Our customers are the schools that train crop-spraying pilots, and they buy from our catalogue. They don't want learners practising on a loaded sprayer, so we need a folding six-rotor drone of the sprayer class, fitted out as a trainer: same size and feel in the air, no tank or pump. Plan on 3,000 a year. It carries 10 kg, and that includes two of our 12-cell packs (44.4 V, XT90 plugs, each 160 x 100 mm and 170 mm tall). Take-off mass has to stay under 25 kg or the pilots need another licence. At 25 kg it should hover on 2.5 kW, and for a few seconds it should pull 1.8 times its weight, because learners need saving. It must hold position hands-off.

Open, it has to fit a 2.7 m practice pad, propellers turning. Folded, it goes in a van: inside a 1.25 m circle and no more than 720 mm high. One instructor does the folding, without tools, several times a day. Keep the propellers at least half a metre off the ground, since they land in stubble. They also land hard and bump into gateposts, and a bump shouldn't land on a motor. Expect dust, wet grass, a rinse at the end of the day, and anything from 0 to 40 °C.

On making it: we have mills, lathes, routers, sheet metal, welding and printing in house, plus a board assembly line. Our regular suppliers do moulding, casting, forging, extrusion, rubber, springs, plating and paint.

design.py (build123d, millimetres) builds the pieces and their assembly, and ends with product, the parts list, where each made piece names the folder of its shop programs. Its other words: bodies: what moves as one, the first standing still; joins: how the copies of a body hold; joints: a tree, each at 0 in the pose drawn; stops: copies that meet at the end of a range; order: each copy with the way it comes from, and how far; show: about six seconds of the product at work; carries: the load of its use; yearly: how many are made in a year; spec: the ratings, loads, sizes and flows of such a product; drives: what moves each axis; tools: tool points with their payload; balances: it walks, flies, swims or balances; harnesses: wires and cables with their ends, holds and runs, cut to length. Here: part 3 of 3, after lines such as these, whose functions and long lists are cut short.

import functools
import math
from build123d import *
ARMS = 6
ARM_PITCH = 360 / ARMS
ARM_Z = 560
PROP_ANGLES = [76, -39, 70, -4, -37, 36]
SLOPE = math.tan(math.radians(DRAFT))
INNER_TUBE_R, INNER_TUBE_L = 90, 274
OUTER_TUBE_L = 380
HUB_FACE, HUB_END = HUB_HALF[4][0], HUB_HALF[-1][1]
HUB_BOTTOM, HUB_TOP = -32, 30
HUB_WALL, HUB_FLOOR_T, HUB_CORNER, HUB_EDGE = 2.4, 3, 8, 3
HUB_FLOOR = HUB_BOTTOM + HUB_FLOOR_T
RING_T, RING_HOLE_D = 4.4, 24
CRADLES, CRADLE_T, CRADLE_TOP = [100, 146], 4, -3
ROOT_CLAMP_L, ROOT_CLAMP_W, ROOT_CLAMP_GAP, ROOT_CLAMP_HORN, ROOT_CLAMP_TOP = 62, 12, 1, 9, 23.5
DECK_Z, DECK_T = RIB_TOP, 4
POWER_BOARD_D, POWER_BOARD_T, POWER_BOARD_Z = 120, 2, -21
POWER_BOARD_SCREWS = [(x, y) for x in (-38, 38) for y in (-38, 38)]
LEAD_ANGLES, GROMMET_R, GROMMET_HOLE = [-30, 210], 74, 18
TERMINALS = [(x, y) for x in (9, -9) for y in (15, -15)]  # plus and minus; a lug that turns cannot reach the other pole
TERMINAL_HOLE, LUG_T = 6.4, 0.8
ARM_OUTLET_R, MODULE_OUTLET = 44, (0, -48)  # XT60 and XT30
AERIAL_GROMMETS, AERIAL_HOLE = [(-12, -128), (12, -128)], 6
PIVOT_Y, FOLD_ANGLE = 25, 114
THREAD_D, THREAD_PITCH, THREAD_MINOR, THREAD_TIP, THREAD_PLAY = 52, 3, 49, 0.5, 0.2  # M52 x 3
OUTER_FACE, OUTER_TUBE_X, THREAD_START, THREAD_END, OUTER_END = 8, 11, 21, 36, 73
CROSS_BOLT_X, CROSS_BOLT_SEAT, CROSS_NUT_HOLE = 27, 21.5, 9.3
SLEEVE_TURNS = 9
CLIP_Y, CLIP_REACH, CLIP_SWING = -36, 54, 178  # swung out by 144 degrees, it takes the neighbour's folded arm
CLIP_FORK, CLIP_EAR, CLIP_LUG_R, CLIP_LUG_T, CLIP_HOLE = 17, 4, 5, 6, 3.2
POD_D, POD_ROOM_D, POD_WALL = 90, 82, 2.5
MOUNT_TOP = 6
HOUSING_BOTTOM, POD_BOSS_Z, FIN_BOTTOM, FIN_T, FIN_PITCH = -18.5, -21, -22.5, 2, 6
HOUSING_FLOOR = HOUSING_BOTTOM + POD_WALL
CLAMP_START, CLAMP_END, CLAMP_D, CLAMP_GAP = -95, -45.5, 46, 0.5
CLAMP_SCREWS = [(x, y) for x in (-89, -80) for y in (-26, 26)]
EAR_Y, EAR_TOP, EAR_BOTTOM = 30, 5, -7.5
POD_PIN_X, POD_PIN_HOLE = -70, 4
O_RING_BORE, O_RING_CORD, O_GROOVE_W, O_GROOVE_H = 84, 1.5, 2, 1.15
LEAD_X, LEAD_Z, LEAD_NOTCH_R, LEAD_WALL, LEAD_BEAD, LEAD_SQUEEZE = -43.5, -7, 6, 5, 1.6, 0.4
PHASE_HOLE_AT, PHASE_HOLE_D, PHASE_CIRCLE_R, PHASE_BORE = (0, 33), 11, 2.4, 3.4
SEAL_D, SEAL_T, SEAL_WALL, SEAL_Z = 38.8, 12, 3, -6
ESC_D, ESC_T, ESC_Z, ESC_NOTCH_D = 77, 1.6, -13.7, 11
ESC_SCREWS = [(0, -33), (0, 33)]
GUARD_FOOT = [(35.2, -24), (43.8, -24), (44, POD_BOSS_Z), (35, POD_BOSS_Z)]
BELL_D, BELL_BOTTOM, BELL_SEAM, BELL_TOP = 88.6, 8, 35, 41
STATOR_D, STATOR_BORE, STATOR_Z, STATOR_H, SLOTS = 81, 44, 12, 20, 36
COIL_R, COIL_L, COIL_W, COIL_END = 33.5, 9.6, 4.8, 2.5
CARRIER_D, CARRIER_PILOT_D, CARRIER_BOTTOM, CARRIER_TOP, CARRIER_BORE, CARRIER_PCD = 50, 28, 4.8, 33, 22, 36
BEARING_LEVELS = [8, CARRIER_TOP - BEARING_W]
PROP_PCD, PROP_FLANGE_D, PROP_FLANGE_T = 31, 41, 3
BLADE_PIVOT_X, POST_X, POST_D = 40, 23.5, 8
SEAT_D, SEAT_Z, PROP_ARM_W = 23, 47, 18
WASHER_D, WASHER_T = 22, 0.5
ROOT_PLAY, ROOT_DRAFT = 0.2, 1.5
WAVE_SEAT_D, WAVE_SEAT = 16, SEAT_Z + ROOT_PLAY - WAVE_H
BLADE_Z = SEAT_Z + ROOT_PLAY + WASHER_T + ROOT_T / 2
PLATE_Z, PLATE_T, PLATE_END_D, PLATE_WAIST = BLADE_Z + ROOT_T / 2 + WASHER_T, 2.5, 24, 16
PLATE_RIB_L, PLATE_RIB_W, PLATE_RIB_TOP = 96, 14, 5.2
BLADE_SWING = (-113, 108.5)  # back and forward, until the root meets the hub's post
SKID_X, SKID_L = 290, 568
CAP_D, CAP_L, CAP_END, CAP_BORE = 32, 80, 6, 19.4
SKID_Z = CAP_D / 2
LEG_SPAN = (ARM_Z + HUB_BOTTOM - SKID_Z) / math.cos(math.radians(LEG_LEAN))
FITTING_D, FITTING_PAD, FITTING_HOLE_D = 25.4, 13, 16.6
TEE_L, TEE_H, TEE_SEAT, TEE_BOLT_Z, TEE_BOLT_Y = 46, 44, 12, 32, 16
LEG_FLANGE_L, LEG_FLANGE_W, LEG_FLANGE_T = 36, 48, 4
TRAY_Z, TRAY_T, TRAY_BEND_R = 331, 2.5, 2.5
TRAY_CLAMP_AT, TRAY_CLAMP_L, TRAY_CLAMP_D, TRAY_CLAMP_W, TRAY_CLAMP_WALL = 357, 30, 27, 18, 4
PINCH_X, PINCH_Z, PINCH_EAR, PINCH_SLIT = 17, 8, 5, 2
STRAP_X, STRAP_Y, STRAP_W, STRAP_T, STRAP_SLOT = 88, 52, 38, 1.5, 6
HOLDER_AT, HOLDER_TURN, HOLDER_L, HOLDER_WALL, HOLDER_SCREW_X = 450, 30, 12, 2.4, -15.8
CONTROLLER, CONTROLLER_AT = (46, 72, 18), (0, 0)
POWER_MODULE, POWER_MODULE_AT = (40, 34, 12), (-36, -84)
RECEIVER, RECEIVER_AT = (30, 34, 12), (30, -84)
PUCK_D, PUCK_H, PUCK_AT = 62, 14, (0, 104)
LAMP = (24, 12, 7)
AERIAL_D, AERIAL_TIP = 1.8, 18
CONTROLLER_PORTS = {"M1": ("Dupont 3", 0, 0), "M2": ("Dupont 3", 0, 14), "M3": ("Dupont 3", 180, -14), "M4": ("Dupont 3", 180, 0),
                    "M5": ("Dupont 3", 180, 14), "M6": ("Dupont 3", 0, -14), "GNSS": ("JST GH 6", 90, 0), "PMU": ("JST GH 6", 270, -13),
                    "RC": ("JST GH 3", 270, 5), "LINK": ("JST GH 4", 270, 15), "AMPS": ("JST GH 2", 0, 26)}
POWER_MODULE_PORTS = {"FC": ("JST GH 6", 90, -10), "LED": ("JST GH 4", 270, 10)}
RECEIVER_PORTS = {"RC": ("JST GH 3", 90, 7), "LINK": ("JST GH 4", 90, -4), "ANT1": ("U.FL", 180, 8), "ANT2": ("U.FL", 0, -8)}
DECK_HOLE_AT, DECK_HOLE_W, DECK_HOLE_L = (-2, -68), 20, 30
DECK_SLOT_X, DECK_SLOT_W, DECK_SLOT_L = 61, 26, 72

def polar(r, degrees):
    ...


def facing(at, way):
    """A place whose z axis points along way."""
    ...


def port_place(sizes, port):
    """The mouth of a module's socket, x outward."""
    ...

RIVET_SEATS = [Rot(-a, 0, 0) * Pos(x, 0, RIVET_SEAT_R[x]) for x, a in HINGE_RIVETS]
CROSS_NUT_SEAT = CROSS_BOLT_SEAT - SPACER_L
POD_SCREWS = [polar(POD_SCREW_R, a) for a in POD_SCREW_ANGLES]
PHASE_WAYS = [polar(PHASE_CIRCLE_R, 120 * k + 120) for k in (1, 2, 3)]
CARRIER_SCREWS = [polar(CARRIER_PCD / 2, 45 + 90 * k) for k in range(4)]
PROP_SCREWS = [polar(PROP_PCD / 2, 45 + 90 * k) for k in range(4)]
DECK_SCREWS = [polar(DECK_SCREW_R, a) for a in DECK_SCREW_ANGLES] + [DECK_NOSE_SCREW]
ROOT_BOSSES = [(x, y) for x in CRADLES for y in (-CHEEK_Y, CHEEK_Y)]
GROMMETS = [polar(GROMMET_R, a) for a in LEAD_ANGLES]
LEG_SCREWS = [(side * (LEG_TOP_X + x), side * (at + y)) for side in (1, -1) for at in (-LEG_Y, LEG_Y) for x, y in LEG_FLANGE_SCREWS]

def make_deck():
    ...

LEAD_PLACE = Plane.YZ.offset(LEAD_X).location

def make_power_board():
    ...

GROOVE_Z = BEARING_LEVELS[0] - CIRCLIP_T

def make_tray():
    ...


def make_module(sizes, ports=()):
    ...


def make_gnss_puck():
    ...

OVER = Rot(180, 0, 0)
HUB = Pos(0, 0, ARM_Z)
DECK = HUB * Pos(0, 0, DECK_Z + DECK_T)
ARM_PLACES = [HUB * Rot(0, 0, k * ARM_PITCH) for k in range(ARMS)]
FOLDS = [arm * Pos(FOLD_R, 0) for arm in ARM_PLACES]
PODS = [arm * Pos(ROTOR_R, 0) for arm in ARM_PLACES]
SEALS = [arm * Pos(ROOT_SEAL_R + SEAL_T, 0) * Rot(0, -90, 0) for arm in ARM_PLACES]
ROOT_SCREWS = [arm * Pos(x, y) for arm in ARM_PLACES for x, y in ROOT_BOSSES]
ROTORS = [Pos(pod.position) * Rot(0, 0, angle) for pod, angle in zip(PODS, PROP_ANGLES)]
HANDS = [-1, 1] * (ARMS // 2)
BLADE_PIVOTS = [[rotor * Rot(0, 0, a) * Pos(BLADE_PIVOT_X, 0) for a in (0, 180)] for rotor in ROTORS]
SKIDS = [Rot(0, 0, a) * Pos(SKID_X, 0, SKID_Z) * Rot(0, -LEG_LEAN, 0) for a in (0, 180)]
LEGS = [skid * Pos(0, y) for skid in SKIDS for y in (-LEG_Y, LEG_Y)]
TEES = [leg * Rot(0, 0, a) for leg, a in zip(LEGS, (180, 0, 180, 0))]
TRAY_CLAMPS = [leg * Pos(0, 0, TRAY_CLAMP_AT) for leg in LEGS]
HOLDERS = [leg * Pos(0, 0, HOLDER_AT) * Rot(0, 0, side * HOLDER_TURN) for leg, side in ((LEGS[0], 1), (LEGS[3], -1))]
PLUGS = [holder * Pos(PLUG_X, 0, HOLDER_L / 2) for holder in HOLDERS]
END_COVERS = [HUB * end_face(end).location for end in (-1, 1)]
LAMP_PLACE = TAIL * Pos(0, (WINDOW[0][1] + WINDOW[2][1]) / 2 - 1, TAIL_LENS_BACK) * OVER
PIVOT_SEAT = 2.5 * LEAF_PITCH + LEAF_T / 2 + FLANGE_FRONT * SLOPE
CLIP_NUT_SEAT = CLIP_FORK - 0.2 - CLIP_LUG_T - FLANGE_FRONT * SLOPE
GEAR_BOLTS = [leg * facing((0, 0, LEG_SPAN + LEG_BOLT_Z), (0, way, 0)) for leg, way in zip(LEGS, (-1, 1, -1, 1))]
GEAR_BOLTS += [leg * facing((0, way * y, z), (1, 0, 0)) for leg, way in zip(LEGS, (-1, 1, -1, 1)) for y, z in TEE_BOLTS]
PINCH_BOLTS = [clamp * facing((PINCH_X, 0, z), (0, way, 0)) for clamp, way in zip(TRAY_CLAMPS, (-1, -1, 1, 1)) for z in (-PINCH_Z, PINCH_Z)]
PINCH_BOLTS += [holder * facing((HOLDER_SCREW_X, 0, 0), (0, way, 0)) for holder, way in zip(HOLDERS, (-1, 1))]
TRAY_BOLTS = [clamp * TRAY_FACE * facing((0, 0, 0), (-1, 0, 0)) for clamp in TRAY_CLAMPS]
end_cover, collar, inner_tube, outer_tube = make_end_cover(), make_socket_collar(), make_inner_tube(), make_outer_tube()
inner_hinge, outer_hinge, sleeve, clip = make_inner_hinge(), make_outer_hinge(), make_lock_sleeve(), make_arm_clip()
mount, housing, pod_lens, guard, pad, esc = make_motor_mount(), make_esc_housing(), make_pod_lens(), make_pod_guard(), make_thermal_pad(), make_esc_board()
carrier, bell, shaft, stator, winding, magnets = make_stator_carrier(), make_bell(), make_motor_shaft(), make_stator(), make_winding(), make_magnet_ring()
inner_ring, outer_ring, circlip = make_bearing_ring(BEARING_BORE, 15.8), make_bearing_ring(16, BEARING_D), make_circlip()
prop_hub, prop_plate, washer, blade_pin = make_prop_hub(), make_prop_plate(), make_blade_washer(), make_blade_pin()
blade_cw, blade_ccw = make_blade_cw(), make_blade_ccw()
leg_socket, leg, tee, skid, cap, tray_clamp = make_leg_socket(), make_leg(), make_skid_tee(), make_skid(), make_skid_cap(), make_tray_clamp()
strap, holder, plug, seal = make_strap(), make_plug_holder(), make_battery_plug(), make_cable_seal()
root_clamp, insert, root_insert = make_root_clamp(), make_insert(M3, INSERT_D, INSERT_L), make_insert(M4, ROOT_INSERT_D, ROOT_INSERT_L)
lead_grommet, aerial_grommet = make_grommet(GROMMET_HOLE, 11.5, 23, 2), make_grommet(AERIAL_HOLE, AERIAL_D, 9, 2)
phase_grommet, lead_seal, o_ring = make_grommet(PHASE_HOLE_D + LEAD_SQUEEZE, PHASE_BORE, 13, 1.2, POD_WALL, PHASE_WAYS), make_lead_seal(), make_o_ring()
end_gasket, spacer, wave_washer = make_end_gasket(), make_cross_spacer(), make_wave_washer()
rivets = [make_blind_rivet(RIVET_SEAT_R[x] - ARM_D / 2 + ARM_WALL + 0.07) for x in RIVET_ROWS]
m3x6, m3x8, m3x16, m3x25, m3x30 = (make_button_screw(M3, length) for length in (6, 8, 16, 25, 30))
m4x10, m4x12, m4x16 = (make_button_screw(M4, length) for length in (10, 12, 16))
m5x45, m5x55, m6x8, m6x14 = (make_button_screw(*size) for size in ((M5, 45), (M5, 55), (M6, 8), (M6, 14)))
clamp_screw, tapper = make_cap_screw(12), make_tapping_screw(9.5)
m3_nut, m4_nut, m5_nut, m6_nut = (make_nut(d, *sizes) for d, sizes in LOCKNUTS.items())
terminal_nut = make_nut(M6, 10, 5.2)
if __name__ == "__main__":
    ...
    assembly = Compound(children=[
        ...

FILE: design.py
        *[HUB * Pos(x, y, HUB_BOTTOM) * lead_grommet for x, y in GROMMETS],  # Lead grommet
        *[HUB * Pos(x, y, HUB_BOTTOM) * aerial_grommet for x, y in AERIAL_GROMMETS],  # Aerial grommet
        HUB * Pos(0, 0, POWER_BOARD_Z) * make_power_board(),  # Power board-1
        *[HUB * Pos(x, y, POWER_BOARD_Z + POWER_BOARD_T) * tapper for x, y in POWER_BOARD_SCREWS],  # Power board screw
        *[HUB * Pos(x, y, POWER_BOARD_Z) * OVER * terminal_nut for x, y in TERMINALS],  # Terminal nut
        *[HUB * Pos(x, y, POWER_BOARD_Z + POWER_BOARD_T + LUG_T) * m6x8 for x, y in TERMINALS],  # Terminal screw
        HUB * Pos(0, 0, DECK_Z) * make_deck(),  # Deck-1
        *[DECK * Pos(x, y) * m3x8 for x, y in DECK_SCREWS],  # Deck screw
        DECK * Pos(*CONTROLLER_AT) * make_module(CONTROLLER, CONTROLLER_PORTS.values()),  # Flight controller-1
        DECK * Pos(*POWER_MODULE_AT) * make_module(POWER_MODULE, POWER_MODULE_PORTS.values()),  # Power module-1
        DECK * Pos(*RECEIVER_AT) * make_module(RECEIVER, RECEIVER_PORTS.values()),  # Receiver-1
        DECK * Pos(*PUCK_AT) * make_gnss_puck(),  # GNSS puck-1
        *[at * Pos(INNER_TUBE_R, 0) * inner_tube for at in ARM_PLACES],  # Inner tube
        *[at * Pos(HUB_FACE - HUB_TOP * SLOPE, 0) * Rot(0, 90, 0) * collar for at in ARM_PLACES],  # Socket collar
        *[at * Pos(r, 0) * root_clamp for at in ARM_PLACES for r in CRADLES],  # Root clamp
        *[at * Pos(0, 0, ROOT_CLAMP_TOP) * m4x16 for at in ROOT_SCREWS],  # Root screw
        *[at * inner_hinge for at in FOLDS],  # Inner hinge
        *[at * seat * rivets[0] for at in FOLDS for seat in RIVET_SEATS[:3]],  # Inboard rivet
        *[at * seat * rivets[1] for at in FOLDS for seat in RIVET_SEATS[3:]],  # Outboard rivet
        *[at * Pos(0, CLIP_Y) * Rot(90, 0, 0) * clip for at in FOLDS],  # Arm clip
        *[at * Pos(0, CLIP_Y) * side * Pos(0, 0, CLIP_FORK + CLIP_EAR) * m3x16 for at in FOLDS for side in (Pos(), OVER)],  # Clip screw
        *[at * Pos(0, CLIP_Y) * side * Pos(0, 0, CLIP_NUT_SEAT) * OVER * m3_nut for at in FOLDS for side in (Pos(), OVER)],  # Clip nut
        *[at * Pos(0, PIVOT_Y, PIVOT_SEAT) * m5x55 for at in FOLDS],  # Pivot bolt
        *[at * Pos(0, PIVOT_Y, -PIVOT_SEAT) * OVER * m5_nut for at in FOLDS],  # Pivot nut
        *[at * outer_hinge for at in FOLDS],  # Outer hinge
        *[at * Pos(OUTER_TUBE_X, 0) * outer_tube for at in FOLDS],  # Outer tube
        *[at * Pos(CROSS_BOLT_X, 0, CROSS_BOLT_SEAT) * m5x45 for at in FOLDS],  # Cross bolt
        *[at * Pos(CROSS_BOLT_X, 0) * spacer for at in FOLDS],  # Cross spacer
        *[at * Pos(CROSS_BOLT_X, 0, CROSS_NUT_SEAT) * OVER * m5_nut for at in FOLDS],  # Cross nut
        *[at * sleeve for at in FOLDS],  # Lock sleeve
        *[at * seal for at in SEALS],  # Cable seal
        *[at * mount for at in PODS],  # Motor mount
        *[at * Pos(*PHASE_HOLE_AT, MOUNT_TOP - POD_WALL) * phase_grommet for at in PODS],  # Phase grommet
        *[at * housing for at in PODS],  # ESC housing
        *[at * Pos(0, 0, O_GROOVE_H / 2) * o_ring for at in PODS],  # Pod O-ring
        *[at * LEAD_PLACE * lead_seal for at in PODS],  # Lead seal
        *[at * Pos(x, y, EAR_TOP) * clamp_screw for at in PODS for x, y in CLAMP_SCREWS],  # Clamp screw
        *[at * Pos(POD_PIN_X, 0, CLAMP_D / 2 + 1) * m3x6 for at in PODS],  # Pod locating screw
        *[at * Pos(x, y, POD_BOSS_Z) * OVER * m3x25 for at in PODS for x, y in POD_SCREWS[2:]],  # Housing screw
        *[at * Pos(x, y, GUARD_FOOT[0][1]) * OVER * m3x30 for at in PODS for x, y in POD_SCREWS[:2]],  # Guard screw
        *[at * guard for at in PODS],  # Pod guard
        *[at * pod_lens for at in PODS],  # Pod lens
        *[at * Pos(0, 0, HOUSING_FLOOR) * pad for at in PODS],  # Thermal pad
        *[at * Pos(0, 0, ESC_Z) * esc for at in PODS],  # ESC board
        *[at * Pos(x, y, ESC_Z + ESC_T) * m3x8 for at in PODS for x, y in ESC_SCREWS],  # ESC screw
        *[at * carrier for at in PODS],  # Stator carrier
        *[at * Pos(x, y, MOUNT_TOP - POD_WALL) * OVER * m4x10 for at in PODS for x, y in CARRIER_SCREWS],  # Carrier screw
        *[at * Pos(0, 0, STATOR_Z) * stator for at in PODS],  # Stator
        *[at * Pos(0, 0, STATOR_Z) * winding for at in PODS],  # Winding
        *[at * Pos(0, 0, z) * outer_ring for at in PODS for z in BEARING_LEVELS],  # Bearing outer ring
        *[at * Pos(0, 0, z) * inner_ring for at in ROTORS for z in BEARING_LEVELS],  # Bearing inner ring
        *[at * shaft for at in ROTORS],  # Motor shaft
        *[at * Pos(0, 0, GROOVE_Z) * circlip for at in ROTORS],  # Circlip
        *[at * Pos(0, 0, CARRIER_TOP) * wave_washer for at in ROTORS],  # Preload washer
        *[at * bell for at in ROTORS],  # Bell
        *[at * magnets for at in ROTORS],  # Magnet ring
        *[at * prop_hub for at in ROTORS],  # Propeller hub
        *[at * Pos(x, y, BELL_TOP + PROP_FLANGE_T) * m4x10 for at in ROTORS for x, y in PROP_SCREWS],  # Propeller screw
        *[at * Pos(0, 0, PLATE_Z) * prop_plate for at in ROTORS],  # Propeller plate
        *[at * Pos(x, 0, PLATE_Z + PLATE_RIB_TOP) * m4x12 for at in ROTORS for x in (-POST_X, POST_X)],  # Plate screw
        *[at * Pos(0, 0, BELL_TOP) * blade_pin for pair in BLADE_PIVOTS for at in pair],  # Blade pin
        *[at * Pos(0, 0, z) * washer for pair in BLADE_PIVOTS for z in (SEAT_Z + ROOT_PLAY, PLATE_Z - WASHER_T) for at in pair],  # Blade washer
        *[at * Pos(0, 0, WAVE_SEAT) * wave_washer for pair in BLADE_PIVOTS for at in pair],  # Wave washer
        *[at * Pos(0, 0, BLADE_Z) * blade_cw for pair in BLADE_PIVOTS[0::2] for at in pair],  # Blade CW
        *[at * Pos(0, 0, BLADE_Z) * blade_ccw for pair in BLADE_PIVOTS[1::2] for at in pair],  # Blade CCW
        *[at * Pos(0, 0, LEG_SPAN) * leg_socket for at in LEGS],  # Leg socket
        *[HUB * Pos(x, y, HUB_FLOOR) * m4x12 for x, y in LEG_SCREWS],  # Leg socket screw
        *[HUB * Pos(x, y, HUB_BOTTOM - LEG_FLANGE_T) * OVER * m4_nut for x, y in LEG_SCREWS],  # Leg socket nut
        *[at * Plane((0, 0, TEE_SEAT), (0, 0, 1), (1, 0, 0)).location * leg for at in LEGS],  # Leg
        *[at * tee for at in TEES],  # Skid tee
        *[at * Plane((0, -SKID_L / 2, 0), (0, 1, 0), (1, 0, 0)).location * skid for at in SKIDS],  # Skid
        *[facing((x, SKID_L / 2, SKID_Z), (0, 1, 0)) * cap for x in (SKID_X, -SKID_X)],  # Nose skid cap
        *[facing((x, -SKID_L / 2, SKID_Z), (0, -1, 0)) * cap for x in (SKID_X, -SKID_X)],  # Tail skid cap
        *[at * Pos(0, 0, FITTING_PAD) * m3x30 for at in GEAR_BOLTS],  # Leg bolt
        *[at * OVER * Pos(0, 0, FITTING_PAD) * m3_nut for at in GEAR_BOLTS],  # Leg nut
        *[at * tray_clamp for at in TRAY_CLAMPS],  # Tray clamp
        *[at * Pos(0, 0, PINCH_EAR) * m3x16 for at in PINCH_BOLTS],  # Pinch screw
        *[at * OVER * Pos(0, 0, PINCH_EAR) * m3_nut for at in PINCH_BOLTS],  # Pinch nut
        Pos(0, 0, TRAY_Z) * make_tray(),  # Tray-1
        *[at * Pos(0, 0, TRAY_T) * m6x14 for at in TRAY_BOLTS],  # Tray screw
        *[at * OVER * Pos(0, 0, TRAY_CLAMP_WALL) * m6_nut for at in TRAY_BOLTS],  # Tray nut
        *[Rot(0, 0, a) * Pos(0, -STRAP_Y, TRAY_Z) * strap for a in (0, 180)],  # Battery strap
        *[at * holder for at in HOLDERS],  # Plug holder
        *[at * plug for at in PLUGS],  # Battery plug
    ])


# The product

UP, DOWN = [0, 0, 1], [0, 0, -1]
NYLON, BLACK, ALLOY, ANODISED = "PA6-GF30", "black plastic", "aluminium 6061-T6", "#1f2023 anodised"
EVERY_ARM = range(1, ARMS + 1)
REAR_LEGS = {1: 1, 4: 2}  # and their plug holders
SLEEVE_OFF = 360 * SLEEVE_TURNS


def point(place, *at):
    return [round(v, 3) for v in (place * Pos(*at)).position]


def way(place, *along):
    return [round(v, 6) for v in (place * Pos(*along)).position - place.position]


def some(piece, count, group=1):
    """The copies of a piece that belong to one arm or leg."""
    return [f"{piece}-{(group - 1) * count + k + 1}" for k in range(count)]


def blades(n):
    return some("Blade CCW" if HANDS[n - 1] > 0 else "Blade CW", 2, (n + 1) // 2)


def made(folder, material, finish, **more):
    return {"folder": folder, "material": material, "finish": finish, **more}


def fastener(size, finish="stainless steel"):
    return {"bought": size, "finish": finish}


def unit(name, material, finish, grams, **more):
    return {"bought": name, "material": material, "finish": finish, "grams": grams, **more}


def put(copies, direction=UP, travel=60, **more):
    return {"put": [copies] if isinstance(copies, str) else copies, "from": direction, "travel": travel, **more}


WOUND_STATOR = "wound stator 81 x 20, 36 slots, for a brushless outrunner motor 100 KV 48 V 3.1 kW"
PIECES = {
    "Hub": made("hub", NYLON, BLACK),
    "Canopy": made("canopy", "ASA", "#1f66f0 plastic"),
    "Canopy gasket": made("canopy_gasket", "silicone", "black rubber"),
    "End cover": made("end_cover", "ASA", BLACK),
    "Belly cover": made("belly_cover", "ASA", BLACK),
    "End gasket": made("end_gasket", "foam", "black foam"),
    "Belly gasket": made("belly_gasket", "foam", "black foam"),
    "Tail lens": made("tail_lens", "PC", "clear"),
    "Deck": made("deck", "phenolic laminate", BLACK),
    "Power board": made("power_board", "FR4", "green plastic"),
    "Root clamp": made("root_clamp", "aluminium A380", "aluminium"),
    "Socket collar": made("socket_collar", "rubber EPDM", "black rubber"),
    "Inner tube": made("inner_tube", ALLOY, ANODISED),
    "Outer tube": made("outer_tube", ALLOY, ANODISED),
    "Inner hinge": made("inner_hinge", NYLON, BLACK),
    "Outer hinge": made("outer_hinge", NYLON, BLACK),
    "Cross spacer": made("cross_spacer", ALLOY, "aluminium"),
    "Lock sleeve": made("lock_sleeve", NYLON, BLACK),
    "Arm clip": made("arm_clip", "PA6", BLACK),
    "Motor mount": made("motor_mount", "aluminium A380", "black paint"),
    "ESC housing": made("esc_housing", "aluminium A380", "black paint"),
    "Pod guard": made("pod_guard", "PA6", BLACK),
    "Pod lens": made("pod_lens", "PC", "#3a3e44 plastic"),
    "Thermal pad": made("thermal_pad", "silicone", "grey rubber"),
    "Cable seal": made("cable_seal", "rubber EPDM", "black rubber"),
    "Lead seal": made("lead_seal", "rubber EPDM", "black rubber"),
    "ESC board": made("esc_board", "FR4", "green plastic"),
    "Stator carrier": made("stator_carrier", ALLOY, "aluminium"),
    "Motor shaft": made("motor_shaft", "stainless steel 303", "stainless steel"),
    "Bell": made("bell", ALLOY, ANODISED),
    "Propeller hub": made("prop_hub", ALLOY, ANODISED),
    "Propeller plate": made("prop_plate", ALLOY, ANODISED),
    "Blade washer": made("blade_washer", "PET", BLACK),
    "Blade CW": made("blade_cw", NYLON, "#757a85 plastic"),
    "Blade CCW": made("blade_ccw", NYLON, "#757a85 plastic"),
    "Leg socket": made("leg_socket", NYLON, BLACK),
    "Leg": made("leg", ALLOY, ANODISED),
    "Skid tee": made("skid_tee", NYLON, BLACK),
    "Skid": made("skid", ALLOY, ANODISED),
    "Nose skid cap": made("skid_cap", "rubber EPDM", "#f0323c rubber"),
    "Tail skid cap": made("skid_cap", "rubber EPDM", "black rubber"),
    "Tray clamp": made("tray_clamp", NYLON, BLACK),
    "Tray": made("tray", "aluminium 5052-H32", ANODISED),
    "Plug holder": made("plug_holder", NYLON, BLACK),
    "Stator": unit(WOUND_STATOR, "electrical steel", "steel", 255),
    "Winding": unit(WOUND_STATOR, "copper", "copper", 125),
    "Magnet ring": unit("outrunner rotor ring 88.6 x 27, 42 NdFeB magnets", "steel", "black paint", 150),
    "Bearing outer ring": fastener("BEARING 6901"),
    "Bearing inner ring": fastener("BEARING 6901"),
    "Circlip": unit("shaft circlip DIN 471 12 x 1, groove 11.5 x 1.1", "spring steel", "blackened spring steel", 0.5, flexible=True),
    "Blade pin": fastener("ISO2338 8x20"),
    "Pod O-ring": {**fastener("ORING 84x1.5", "black rubber"), "material": "rubber EPDM"},
    "Flight controller": unit("multirotor flight controller with IMU and barometer, 5 V 2 W", "aluminium", "dark grey paint", 87),
    "Power module": unit("power module, 12 to 60 V in, 5 V 3 A out, fused, with voltage sensing", "aluminium", "dark grey paint", 38),
    "Receiver": unit("2.4 GHz control and telemetry receiver, 5 V 1 W", "ABS", BLACK, 17),
    "GNSS puck": unit("GNSS receiver and compass puck, 5 V 0.5 W", "ABS", "white plastic", 45),
    "Status lamp": unit("RGB status lamp module, 5 V 0.5 W", "PC", "white plastic", 4),
    "Battery plug": unit("XT90-S anti-spark plug, 90 A", "PA6", "#e8b020 plastic", 8),
    "Battery strap": unit("hook-and-loop battery strap, 38 x 800 webbing", "fabric", "black fabric", 32, flexible=True),  # drawn as a closed loop
    "Lead grommet": unit("push-in rubber grommet for an 18 mm hole, 18 x 11.5, 3 mm panel", "rubber", "black rubber", 1.5, flexible=True),
    "Aerial grommet": unit("push-in rubber grommet for a 6 mm hole, 6 x 1.8, 3 mm panel", "rubber", "black rubber", 0.3, flexible=True),
    "Phase grommet": unit("push-in rubber grommet for an 11 mm hole, three ways of 3.4, 2.5 mm panel", "rubber", "black rubber", 0.4, flexible=True),
    **{name: unit("wave spring washer 15.6 x 12.8 x 0.2, 20 N", "spring steel", "bright steel", 0.1, flexible=True) for name in ("Wave washer", "Preload washer")},
    "Insert": fastener("INSERT M3x4", "brass"),
    "Root insert": fastener("INSERT M4x8", "brass"),
    **{name: unit("blind rivet 3.2 x 10, dome, aluminium, grip 5 to 7", "aluminium AlMg3.5", "aluminium", 0.47, set=True) for name in ("Inboard rivet", "Outboard rivet")},
    "Pod locating screw": fastener("ISO7380 M3x6"),
    "Root screw": fastener("ISO7380 M4x16"),
    **{name: fastener("ISO7380 M3x8") for name in ("Canopy screw", "Deck screw", "ESC screw")},
    **{name: fastener("ISO7380 M3x30") for name in ("Guard screw", "Leg bolt")},
    **{name: fastener("ISO7380 M4x10") for name in ("Carrier screw", "Propeller screw")},
    **{name: fastener("ISO7380 M4x12") for name in ("Plate screw", "Leg socket screw")},
    **{name: fastener("ISO10511 M3") for name in ("Leg nut", "Pinch nut", "Clip nut")},
    **{name: fastener("TAPPING 2.9x9.5") for name in ("Belly screw", "Power board screw")},
    "End cover screw": fastener("TAPPING 2.9x9.5", "blackened steel"),
    "Clip screw": fastener("ISO7380 M3x16", "blackened steel"),
    "Pinch screw": fastener("ISO7380 M3x16"),
    "Housing screw": fastener("ISO7380 M3x25"),
    "Clamp screw": fastener("ISO4762 M3x12"),
    "Cross bolt": fastener("ISO7380 M5x45"),
    "Cross nut": fastener("ISO7040 M5"),
    "Pivot bolt": fastener("ISO7380 M5x55"),
    "Pivot nut": fastener("ISO7040 M5"),
    "Leg socket nut": fastener("ISO10511 M4"),
    "Tray screw": fastener("ISO7380 M6x14"),
    "Tray nut": fastener("ISO7040 M6"),
    "Terminal screw": fastener("ISO7380 M6x8"),
    "Terminal nut": {**fastener("ISO4032 M6", "brass"), "material": "brass"},
}


def arm_bodies(n):
    outer = {"Outer hinge": 1, "Outer tube": 1, "Cross bolt": 1, "Cross nut": 1, "Motor mount": 1, "ESC housing": 1, "Clamp screw": 4, "Pod locating screw": 1,
             "Housing screw": 2, "Guard screw": 2, "Pod guard": 1, "Pod lens": 1, "Thermal pad": 1, "ESC board": 1, "ESC screw": 2, "Stator carrier": 1,
             "Carrier screw": 4, "Stator": 1, "Winding": 1, "Bearing outer ring": 2, "Lead seal": 1, "Pod O-ring": 1, "Cross spacer": 1, "Phase grommet": 1}
    rotor = {"Bell": 1, "Magnet ring": 1, "Motor shaft": 1, "Circlip": 1, "Bearing inner ring": 2, "Propeller hub": 1, "Propeller screw": 4,
             "Propeller plate": 1, "Plate screw": 2, "Blade pin": 2, "Blade washer": 4, "Wave washer": 2, "Preload washer": 1}
    return {f"outer arm {n}": [copy for piece, count in outer.items() for copy in some(piece, count, n)],
            f"rotor {n}": [copy for piece, count in rotor.items() for copy in some(piece, count, n)],
            f"sleeve {n}": [f"Lock sleeve-{n}"], f"clip {n}": [f"Arm clip-{n}"],
            **{f"blade {n}{side}": [copy] for side, copy in zip("ab", blades(n))}}


def parked(n):
    """The turn that lays a propeller's hub across its arm."""
    return ((n - 1) * ARM_PITCH + 90 - PROP_ANGLES[n - 1] + 180) % 360 - 180


def arm_joints(n):
    fold, near, far = FOLDS[n - 1], n % ARMS + 1, (n + 1) % ARMS + 1
    ready = {f"sleeve {n}": SLEEVE_OFF, f"sleeve {near}": SLEEVE_OFF, **{f"rotor {k}": parked(k) for k in (n, near, far)},
             **{f"blade {k}{side}": turn for k in (n, near) for side, turn in (("a", 90), ("b", -90))}, f"fold {near}": 85}
    return [
        {"name": f"fold {n}", "type": "hinge", "on": "frame", "moves": f"outer arm {n}", "at": point(fold, 0, PIVOT_Y, 0), "axis": UP,
         "range": [0, FOLD_ANGLE], "after": ready},
        {"name": f"sleeve {n}", "type": "screw", "on": f"outer arm {n}", "moves": f"sleeve {n}", "at": point(fold, THREAD_START, 0, 0),
         "axis": way(fold, 1, 0, 0), "pitch": THREAD_PITCH, "range": [0, SLEEVE_OFF], "comes_out": True, "holds_by": [f"Lock sleeve-{n}", f"Outer hinge-{n}"]},
        {"name": f"clip {n}", "type": "hinge", "on": "frame", "moves": f"clip {n}", "at": point(fold, 0, CLIP_Y, 0), "axis": UP,
         "range": [0, CLIP_SWING], "holds_by": [some("Clip screw", 2, n)[0], f"Arm clip-{n}"]},
        {"name": f"rotor {n}", "type": "hinge", "on": f"outer arm {n}", "moves": f"rotor {n}", "at": point(PODS[n - 1], 0, 0, STATOR_Z + STATOR_H / 2), "axis": UP},
        *({"name": f"blade {n}{side}", "type": "hinge", "on": f"rotor {n}", "moves": f"blade {n}{side}", "at": point(pivot, 0, 0, BLADE_Z), "axis": UP,
           "range": sorted(HANDS[n - 1] * end for end in BLADE_SWING), "holds_by": [under, blade]}
          for side, pivot, under, blade in zip("ab", BLADE_PIVOTS[n - 1], some("Blade washer", 4, n), blades(n))),
    ]

def arm_joins(n):
    pairs = [("Socket collar", "Inner tube", "press"), ("Pod lens", "ESC housing", "glue"), ("Thermal pad", "ESC housing", "glue"),
             ("Stator", "Stator carrier", "glue"), ("Magnet ring", "Bell", "glue"), ("Motor shaft", "Bell", "press"), ("Circlip", "Motor shaft", "snap"),
             ("Cable seal", "Inner tube", "press"), ("Outer tube", "Outer hinge", "press"),
             ("Phase grommet", "Motor mount", "press")]  # the pad has an adhesive side
    return [*([f"{a}-{n}", f"{b}-{n}", how] for a, b, how in pairs),
            *([ring, f"Stator carrier-{n}", "press"] for ring in some("Bearing outer ring", 2, n)),
            *([pin, f"Propeller hub-{n}", "press"] for pin in some("Blade pin", 2, n))]


def bolted(bolt, nut, places, numbers):
    return [step for k in numbers for step in (put(f"{bolt}-{k}", way(places[k - 1], 0, 0, 1), 35), put(f"{nut}-{k}", way(places[k - 1], 0, 0, -1), 10))]


def frame_order():
    steps = [{"put": ["Hub-1"]}, put(some("Insert", ARMS + len(DECK_SCREWS)) + some("Root insert", len(ROOT_SCREWS)), UP, 30),
             put(some("Lead grommet", 2) + some("Aerial grommet", 2), DOWN, 15),
             {"put": ["Tail lens-1"], "path": [[0, 12, 0], [0, 0, 40]]}, {"put": ["Status lamp-1"], "path": [[0, 5, 0], [0, 0, 40]]},
             put(some("Leg socket", 4), DOWN), put(some("Leg socket screw", 16), UP, 85), put(some("Leg socket nut", 16), DOWN, 8)]
    for n, leg in enumerate(LEGS, 1):
        down = way(leg, 0, 0, -1)
        steps += [put(f"Leg-{n}", down), *bolted("Leg bolt", "Leg nut", GEAR_BOLTS, [n])]
        if k := REAR_LEGS.get(n):
            steps += [put(f"Plug holder-{k}", down, HOLDER_AT + 20), put(f"Battery plug-{k}", down, 20), *bolted("Pinch screw", "Pinch nut", PINCH_BOLTS, [8 + k])]
        steps += [put(f"Tray clamp-{n}", down, TRAY_CLAMP_AT + 20), *bolted("Pinch screw", "Pinch nut", PINCH_BOLTS, [2 * n - 1, 2 * n]), put(f"Skid tee-{n}", down)]
    steps += [put(some("Skid", 2), [0, 1, 0], SKID_L), *bolted("Leg bolt", "Leg nut", GEAR_BOLTS, range(5, 13)),
              put(some("Nose skid cap", 2), [0, 1, 0], CAP_L + 10), put(some("Tail skid cap", 2), [0, -1, 0], CAP_L + 10), put("Tray-1", [0, 1, 0], 250)]
    for n, (leg, bolt) in enumerate(zip(LEGS, TRAY_BOLTS), 1):
        steps += [{"put": [f"Tray nut-{n}"], "path": [way(leg, 0, 0, -30)]}, put(f"Tray screw-{n}", way(bolt, 0, 0, 1), 20)]
    return steps + [{"put": some("Battery strap", 2), "in_place": "threaded"},
                    {"group": "distributor", "steps": [{"put": ["Power board-1"]}, put(some("Terminal nut", 4), DOWN)]},
                    put("@distributor", UP, 80), put(some("Power board screw", 4), UP, 80), put(some("Terminal screw", 4), UP, 80)]


def pod_order(n):
    """The pod is soldered, closed and tried on the bench, with its leads and their plugs on."""
    lower, upper = zip(some("Bearing outer ring", 2, n), some("Bearing inner ring", 2, n))
    return [
        {"group": f"bell {n}", "steps": [{"put": [f"Bell-{n}"]}, put(f"Motor shaft-{n}"), put(f"Magnet ring-{n}", DOWN)]},
        {"group": f"motor {n}", "steps": [
            {"put": [f"Stator carrier-{n}"]}, put(list(lower), DOWN), put(list(upper)), put([f"Stator-{n}", f"Winding-{n}"]), put(f"Preload washer-{n}"),
            put(f"@bell {n}"), put(f"Circlip-{n}", DOWN, 15), put(f"Motor mount-{n}", DOWN), put(some("Carrier screw", 4, n), DOWN, 20),
            put(f"Phase grommet-{n}", DOWN, 15), put(f"Pod O-ring-{n}", DOWN, 15)]},
        {"group": f"pod {n}", "steps": [
            {"put": [f"ESC housing-{n}"]}, put(f"Thermal pad-{n}"), put(f"ESC board-{n}"), put(some("ESC screw", 2, n)), put(f"Pod lens-{n}"), put(f"Lead seal-{n}"),
            put(f"@motor {n}"), put(f"Pod guard-{n}", DOWN, 70), put(some("Guard screw", 2, n), DOWN, 45)]},
    ]


def arm_order(n):
    """The pod's leads are drawn through the open tubes, plugs first; the slit seal goes round them last."""
    fold = FOLDS[n - 1]
    out, back = way(fold, 1, 0, 0), way(fold, -1, 0, 0)
    return [
        *pod_order(n),
        {"group": f"boom {n}", "steps": [{"put": [f"Outer hinge-{n}"]}, put(f"Outer tube-{n}", out, 80), put(f"Cross spacer-{n}", DOWN),
                                         put(f"Cross nut-{n}", DOWN, 15), put(f"Cross bolt-{n}")]},
        {"group": f"arm {n}", "steps": [
            {"put": [f"Inner hinge-{n}"]}, put(f"Inner tube-{n}", back),
            *(put(copy, way(fold * seat, 0, 0, 1), 15) for copy, seat in zip(some("Inboard rivet", 3, n) + some("Outboard rivet", 3, n), RIVET_SEATS)),
            put(f"Arm clip-{n}", way(fold, 0, -1, 0), 30), put(some("Clip nut", 2, n), way(fold, 0, -1, 0), 15),
            *(put(copy, side, 20) for copy, side in zip(some("Clip screw", 2, n), (UP, DOWN))), put(f"Socket collar-{n}", back, 100),
            put(f"@boom {n}", out), put(f"Pivot bolt-{n}"), put(f"Pivot nut-{n}", DOWN, 15),
            {"put": [f"Lock sleeve-{n}"], "path": [way(fold, SLEEVE_TURNS * THREAD_PITCH, 0, 0), way(fold, OUTER_TUBE_L, 0, 0)],
             "lead": THREAD_PITCH, "at": point(fold, THREAD_START, 0, 0)},
            put(f"@pod {n}", out), put(f"Pod locating screw-{n}", UP, 15), put(some("Housing screw", 2, n), DOWN, 35), put(some("Clamp screw", 4, n), UP, 30),
            put(f"Cable seal-{n}", back, 40)]},
        put(f"@arm {n}", out, 100), put(some("Root clamp", 2, n), UP, 40), put(some("Root screw", len(ROOT_BOSSES), n), UP, 40),
    ]


def closing_order():
    steps = [{"group": "avionics", "steps": [{"put": ["Deck-1"]}, put(["Flight controller-1", "Power module-1", "Receiver-1", "GNSS puck-1"])]},
             put("@avionics"), put(some("Deck screw", len(DECK_SCREWS))), put("Canopy gasket-1"), put("Canopy-1"), put(some("Canopy screw", ARMS)),
             put("Belly gasket-1", DOWN, 20), put("Belly cover-1", DOWN, 20), put(some("Belly screw", 4), DOWN, 20)]
    for n, at in enumerate(END_COVERS, 1):
        steps += [put(copies, way(at, 0, 0, 1), 20) for copies in (f"End gasket-{n}", f"End cover-{n}", some("End cover screw", 2, n))]
    for n in EVERY_ARM:
        washers = some("Blade washer", 4, n)
        steps.append({"group": f"propeller hub {n}", "steps": [{"put": [f"Propeller hub-{n}"]}, put(some("Blade pin", 2, n), UP, 30)]})
        steps += [put(copies, UP, 30) for copies in (f"@propeller hub {n}", some("Propeller screw", 4, n), some("Wave washer", 2, n), washers[:2], blades(n),
                                                     washers[2:], f"Propeller plate-{n}", some("Plate screw", 2, n))]
    return steps


# Wiring
#
# Rail    Source                                          Volts              Amps
# VBAT    two 12S packs in parallel, on the XT90 leads    44.4 (50.4 full)   56 hovering at 25 kg, 132 with all motors at rated load, 180 for 10 s
# VAUX    VBAT behind the power board's 3 A fuse          44.4               0.2
# +5V     power module                                    5                  0.8 of 3
# +12V    each speed controller's LM5164: gates, lamp     12                 0.1 of 1
# +3V3    each speed controller's AMS1117: processor      3.3                0.04
#
# Motor n: the three half bridges of ESC board n, by Phases n; 26 A rated, 63 A peak. It has no brake and no encoder.
# ESC board n: its XT60 outlet on the power board and output Mn of the flight controller, by Arm n.
# Gyroscopes, accelerometers, barometer: inside the flight controller. Position and compass: its GNSS port, by GNSS lead.
# Pack voltage: measured in the power module, by Module supply and Module link. Status lamp: power module, by Lamp lead.
# Pack current: the power board's shunts, by Current lead. The flight controller takes back the common throttle to keep it within
# the table, which leaves 500 N of thrust; one motor's peak is for steering. The plugs' leading contacts charge the capacitors through 5.6 ohm.
# Stop: the pilot disarms by radio, through Aerials and Control lead, and unplugs the packs. There is no stop button and no fan.
# The packs are not part of the product. VBAT has no fuse, since one that blew would drop the aircraft; low voltage starts a landing.

VOLTS, ARM_AMPS, PHASE_AMPS, PEAK_AMPS, MODULE_AMPS = 44.4, 22, 26, 63, 0.2
PACK_AMPS, PLUG_AMPS, PLUG_MM2 = ARMS * ARM_AMPS / 2, 90, 8.7
BRAID_L, BARE_L, BARE_SLACK = 657, 25, 0.5  # an arm's braid ends short of both seals, where the leads part to their own ways


def port(copy, place, sizes, ports, name, **more):
    """A plug in a socket of a module on the deck."""
    mouth = DECK * Pos(*place) * port_place(sizes, ports[name])
    return {"on": copy, "by": ports[name][0], "at": point(mouth, 0, 0, 0), "out": way(mouth, 1, 0, 0), "row": way(mouth, 0, 1, 0), "keyed": f"marked {name}", **more}


controller_port = functools.partial(port, "Flight controller-1", CONTROLLER_AT, CONTROLLER, CONTROLLER_PORTS)
module_port = functools.partial(port, "Power module-1", POWER_MODULE_AT, POWER_MODULE, POWER_MODULE_PORTS)
receiver_port = functools.partial(port, "Receiver-1", RECEIVER_AT, RECEIVER, RECEIVER_PORTS)


def arm_harnesses(n):
    arm, fold, pod = ARM_PLACES[n - 1], FOLDS[n - 1], PODS[n - 1]
    tails = pod * Pos(*PHASE_HOLE_AT, STATOR_Z - COIL_END - 0.5)
    output = controller_port(f"M{n}", after="@avionics")
    hole = point(arm, INNER_TUBE_R - RING_T, 0, SEAL_Z)
    slot = [math.copysign(DECK_SLOT_X, output["at"][0]), 2 * output["at"][1], ARM_Z + DECK_Z]
    return [
        {"name": f"Arm {n}", "after": f"Lead seal-{n}",
         "ends": {"esc": {"board": f"ESC board-{n}", "ref": "J1", "out": way(pod, -1, 0, 0.35)},
                  "bus": {"board": "Power board-1", "ref": f"J{4 + n}", "after": f"@arm {n}"}, "fc": output},
         "holds": {"seal": {"by": f"Lead seal-{n}", "at": point(pod, LEAD_X, 0, LEAD_Z), "along": way(pod, -1, 0, 0)},
                   "pod end": {"at": point(pod, LEAD_X - BARE_L, 0, LEAD_Z), "along": way(pod, -1, 0, 0)},
                   "hub end": {"at": point(SEALS[n - 1], SEAL_Z, 0, SEAL_T / 2 - BARE_L), "along": way(arm, -1, 0, 0)},
                   "root": {"by": f"Cable seal-{n}", "at": point(SEALS[n - 1], SEAL_Z, 0, SEAL_T / 2), "along": way(arm, -1, 0, 0), "after": f"Cable seal-{n}"}},
         "runs": [["esc", 19.5, "seal", BARE_L + BARE_SLACK, "pod end"], {"via": ["pod end", BRAID_L, point(fold, CROSS_BOLT_X, 11, 0), "hub end"], "cover": "braid"},
                  ["hub end", BARE_L + BARE_SLACK, "root"], ["root", 92, hole, "bus"], ["root", 125, hole, slot, "fc"]],
         "wires": [["VBAT", "bus.2", "esc.1", "AWG12 red silicone", ARM_AMPS], ["GND", "bus.1", "esc.2", "AWG12 black silicone", ARM_AMPS],
                   ["PWM", "fc.1", "esc.3", "AWG22 white silicone"], ["GND>SGND", "fc.3", "esc.4", "AWG22 black silicone"]]},
        {"name": f"Phases {n}", "after": f"Lead seal-{n}",
         "ends": {"esc": {"board": f"ESC board-{n}", "ref": "J2", "out": way(pod, 1, 0, 0.4)},
                  "coils": {"on": f"Winding-{n}", "by": "lead", "at": point(tails, 0, 0, 0), "out": DOWN,
                            "pins": {str(k): point(tails, x, y, 0) for k, (x, y) in enumerate(PHASE_WAYS, 1)}}},
         "runs": [["esc", 75, point(pod, 27, 12, -5), point(pod, 16, 26, -4), "coils"]],
         "wires": [[phase, f"esc.{k}", f"coils.{k}", "AWG14 black silicone", PHASE_AMPS] for k, phase in enumerate("ABC", 1)]},
    ]


def battery_lead(n):
    side = HUB * Rot(0, 0, LEAD_ANGLES[n - 1])
    lugs = {pole: {"on": f"Terminal screw-{k}", "by": "ring M6", "at": point(HUB, *TERMINALS[k - 1], POWER_BOARD_Z + POWER_BOARD_T),
                   "out": way(HUB, *(Vector(polar(ARM_OUTLET_R, LEAD_ANGLES[n - 1])) - TERMINALS[k - 1]).normalized()), "row": UP, "after": f"Terminal screw-{k}"}
            for k, pole in enumerate(("plus", "minus"), 2 * n - 1)}
    return {"name": f"Battery lead {n}", "after": "Power board screw-4",
            "ends": {"pack": {"on": f"Plug holder-{n}", "drawn": f"Battery plug-{n}", "by": "XT90", "at": point(PLUGS[n - 1], 0, 0, 0),
                              "out": way(PLUGS[n - 1], 0, 0, 1), "row": way(PLUGS[n - 1], 0, 1, 0), "fitted_in_place": True, "amps": PLUG_AMPS, "mm2": PLUG_MM2}, **lugs},
            "holds": {"grommet": {"by": f"Lead grommet-{n}", "at": point(side, GROMMET_R, 0, HUB_BOTTOM + HUB_FLOOR_T / 2), "along": way(side, -0.3, 0, 1)}},
            "runs": [["pack", 122, "grommet"], ["grommet", 82, "plus"], ["grommet", 60, "minus"]],
            "wires": [["VBAT", "pack.1", "plus.1", "AWG8 red silicone", PACK_AMPS], ["GND", "pack.2", "minus.1", "AWG8 black silicone", PACK_AMPS]]}


def signal_lead(name, first, length, second, nets, amps, after="@avionics"):
    """Fine wires, pin to pin: the supply first, the return last."""
    colours = ["red", *("white", "yellow", "green", "blue")[:len(nets) - 2], "black"]
    return {"name": name, "after": after, "ends": {"a": first, "b": second}, "runs": [{"via": ["a", length, "b"], "cover": "twisted"}],
            "wires": [[net, f"a.{k}", f"b.{k}", f"AWG28 {colour} silicone", amps if k in (1, len(nets)) else 0.01] for k, (net, colour) in enumerate(zip(nets, colours), 1)]}


def aerial(n):
    x, y = AERIAL_GROMMETS[n - 1]
    return {"name": f"Aerial {n}", "after": "@avionics",
            "ends": {"radio": receiver_port(f"ANT{n}", exit=[0, -1, 0], row=UP),
                     "tip": {"by": "open", "at": point(HUB, x, y, HUB_BOTTOM - AERIAL_TIP), "out": UP}},
            "holds": {"grommet": {"by": f"Aerial grommet-{n}", "at": point(HUB, x, y, HUB_BOTTOM + HUB_FLOOR_T / 2), "along": DOWN}},
            "runs": [["radio", 100, "grommet", AERIAL_TIP, "tip"]], "cables": [{"kind": "RG178 coax", "d": AERIAL_D, "from": "radio", "to": "tip"}]}


HARNESSES = [
    battery_lead(1), battery_lead(2), *(harness for n in EVERY_ARM for harness in arm_harnesses(n)),
    {"name": "Module supply", "after": f"Root screw-{len(ROOT_SCREWS)}",
     "ends": {"bus": {"board": "Power board-1", "ref": "J11"},
              "module": {"on": "Power module-1", "by": "lead", "at": point(DECK * Pos(*POWER_MODULE_AT), POWER_MODULE[0] / 2, 8, POWER_MODULE[2] / 2),
                         "out": [1, 0, 0], "row": [0, 1, 0], "pitch": 2.2}},
     "runs": [["module", 110, point(DECK, *DECK_HOLE_AT, -DECK_T), "bus"]],
     "wires": [["GND", "bus.1", "module.1", "AWG20 black silicone", MODULE_AMPS], ["VAUX", "bus.2", "module.2", "AWG20 red silicone", MODULE_AMPS]]},
    signal_lead("Module link", module_port("FC"), 40, controller_port("PMU"), ["+5V", "VOLTS", "ALERT", "SCL", "SDA", "GND"], 0.7),
    signal_lead("Current lead", {"board": "Power board-1", "ref": "J12"}, 135, controller_port("AMPS", after="@avionics"), ["AMPS", "SGND"], 0.01,
                "Terminal screw-4"),
    signal_lead("Lamp lead", module_port("LED"), 80, {"on": "Status lamp-1", "by": "lead", "at": point(LAMP_PLACE, 0, 0, LAMP[2]), "out": [0, 1, 0], "row": [1, 0, 0], "pitch": 1},
                ["+5V", "SCL", "SDA", "GND"], 0.1),
    signal_lead("Control lead", controller_port("RC"), 40, receiver_port("RC"), ["+5V", "SBUS", "GND"], 0.2),
    signal_lead("Telemetry lead", controller_port("LINK"), 40, receiver_port("LINK"), ["+5V", "TX>RX", "RX>TX", "GND"], 0.2),
    signal_lead("GNSS lead", controller_port("GNSS"), 45,
                {"on": "GNSS puck-1", "by": "lead", "at": point(DECK * Pos(*PUCK_AT), 0, -PUCK_D / 2, 4), "out": [0, -1, 0], "row": [-1, 0, 0], "pitch": 1},
                ["+5V", "TX>RX", "RX>TX", "SCL", "SDA", "GND"], 0.1),
    aerial(1), aerial(2),
]


def spun(turns):
    return {f"rotor {n}": parked(n) + HANDS[n - 1] * 360 * turns for n in EVERY_ARM}


def on_every_arm(joint, value):
    return {joint.format(n): value for n in EVERY_ARM}


product = {
    "name": "Folding six-rotor agricultural drone, fitted as a trainer",
    "yearly": 3000,
    "pieces": PIECES,
    "bodies": {"frame": ["Hub-1"], **{body: copies for n in EVERY_ARM for body, copies in arm_bodies(n).items()}},
    # Screws in metal threads without a locknut go in with medium thread lock, which has no join of its own
    "joins": [
        *(join for n in EVERY_ARM for join in arm_joins(n)),
        *([copy, "Hub-1", "press"] for copy in some("Insert", ARMS + len(DECK_SCREWS)) + some("Root insert", len(ROOT_SCREWS))),  # knurled, set hot
        *([copy, "Power board-1", "solder"] for copy in some("Terminal nut", 4)),
        *([f"{piece}-1", "Deck-1", "glue"] for piece in ("Flight controller", "Power module", "Receiver", "GNSS puck")),  # adhesive tape
        ["Tail lens-1", "Hub-1", "glue"], ["Status lamp-1", "Tail lens-1", "glue"],
        *([f"{end} skid cap-{n}", f"Skid-{n}", "press"] for end in ("Nose", "Tail") for n in (1, 2)),
        *([f"Plug holder-{n}", held, "clamp"] for leg, n in REAR_LEGS.items() for held in (f"Leg-{leg}", f"Battery plug-{n}")),
    ],
    "joints": [joint for n in EVERY_ARM for joint in arm_joints(n)],
    "stops": [{"joint": f"{joint} {n}", "at": at, "between": [f"{piece}-{n}", f"Outer hinge-{n}"]} for n in EVERY_ARM
              for joint, at, piece in (("fold", 0, "Inner hinge"), ("fold", FOLD_ANGLE, "Inner hinge"), ("sleeve", 0, "Lock sleeve"))],
    # Direct drive, 0.095 N m/A: 26 A rated, 63 A peak, 4,400 rpm
    "drives": [{"joint": f"rotor {n}", "by": [f"Stator-{n}", f"Magnet ring-{n}"], "rated": 2.5, "peak": 6, "speed": 26400, "brake": False} for n in EVERY_ARM],
    "tools": [{"on": "Tray-1", "at": [0, 0, TRAY_Z + TRAY_T], "payload_kg": 10}],
    "carries": [{"on": ["Tray-1"], "newtons": 360}],  # the payload at full thrust
    "balances": True,
    "order": [*frame_order(), *(step for n in EVERY_ARM for step in arm_order(n)), *closing_order()],
    "harnesses": HARNESSES,
    "show": [
        {"move": spun(1), "seconds": 1},
        {"move": spun(8), "seconds": 2.5, "steady": True},
        {"move": {**on_every_arm("blade {}a", 90), **on_every_arm("blade {}b", -90), **on_every_arm("sleeve {}", SLEEVE_OFF)}, "seconds": 1.2},
        {"move": on_every_arm("fold {}", FOLD_ANGLE), "seconds": 1.8},
    ],
    "spec": {"grams": 12900, "volts": VOLTS, "watts": 2500},
}
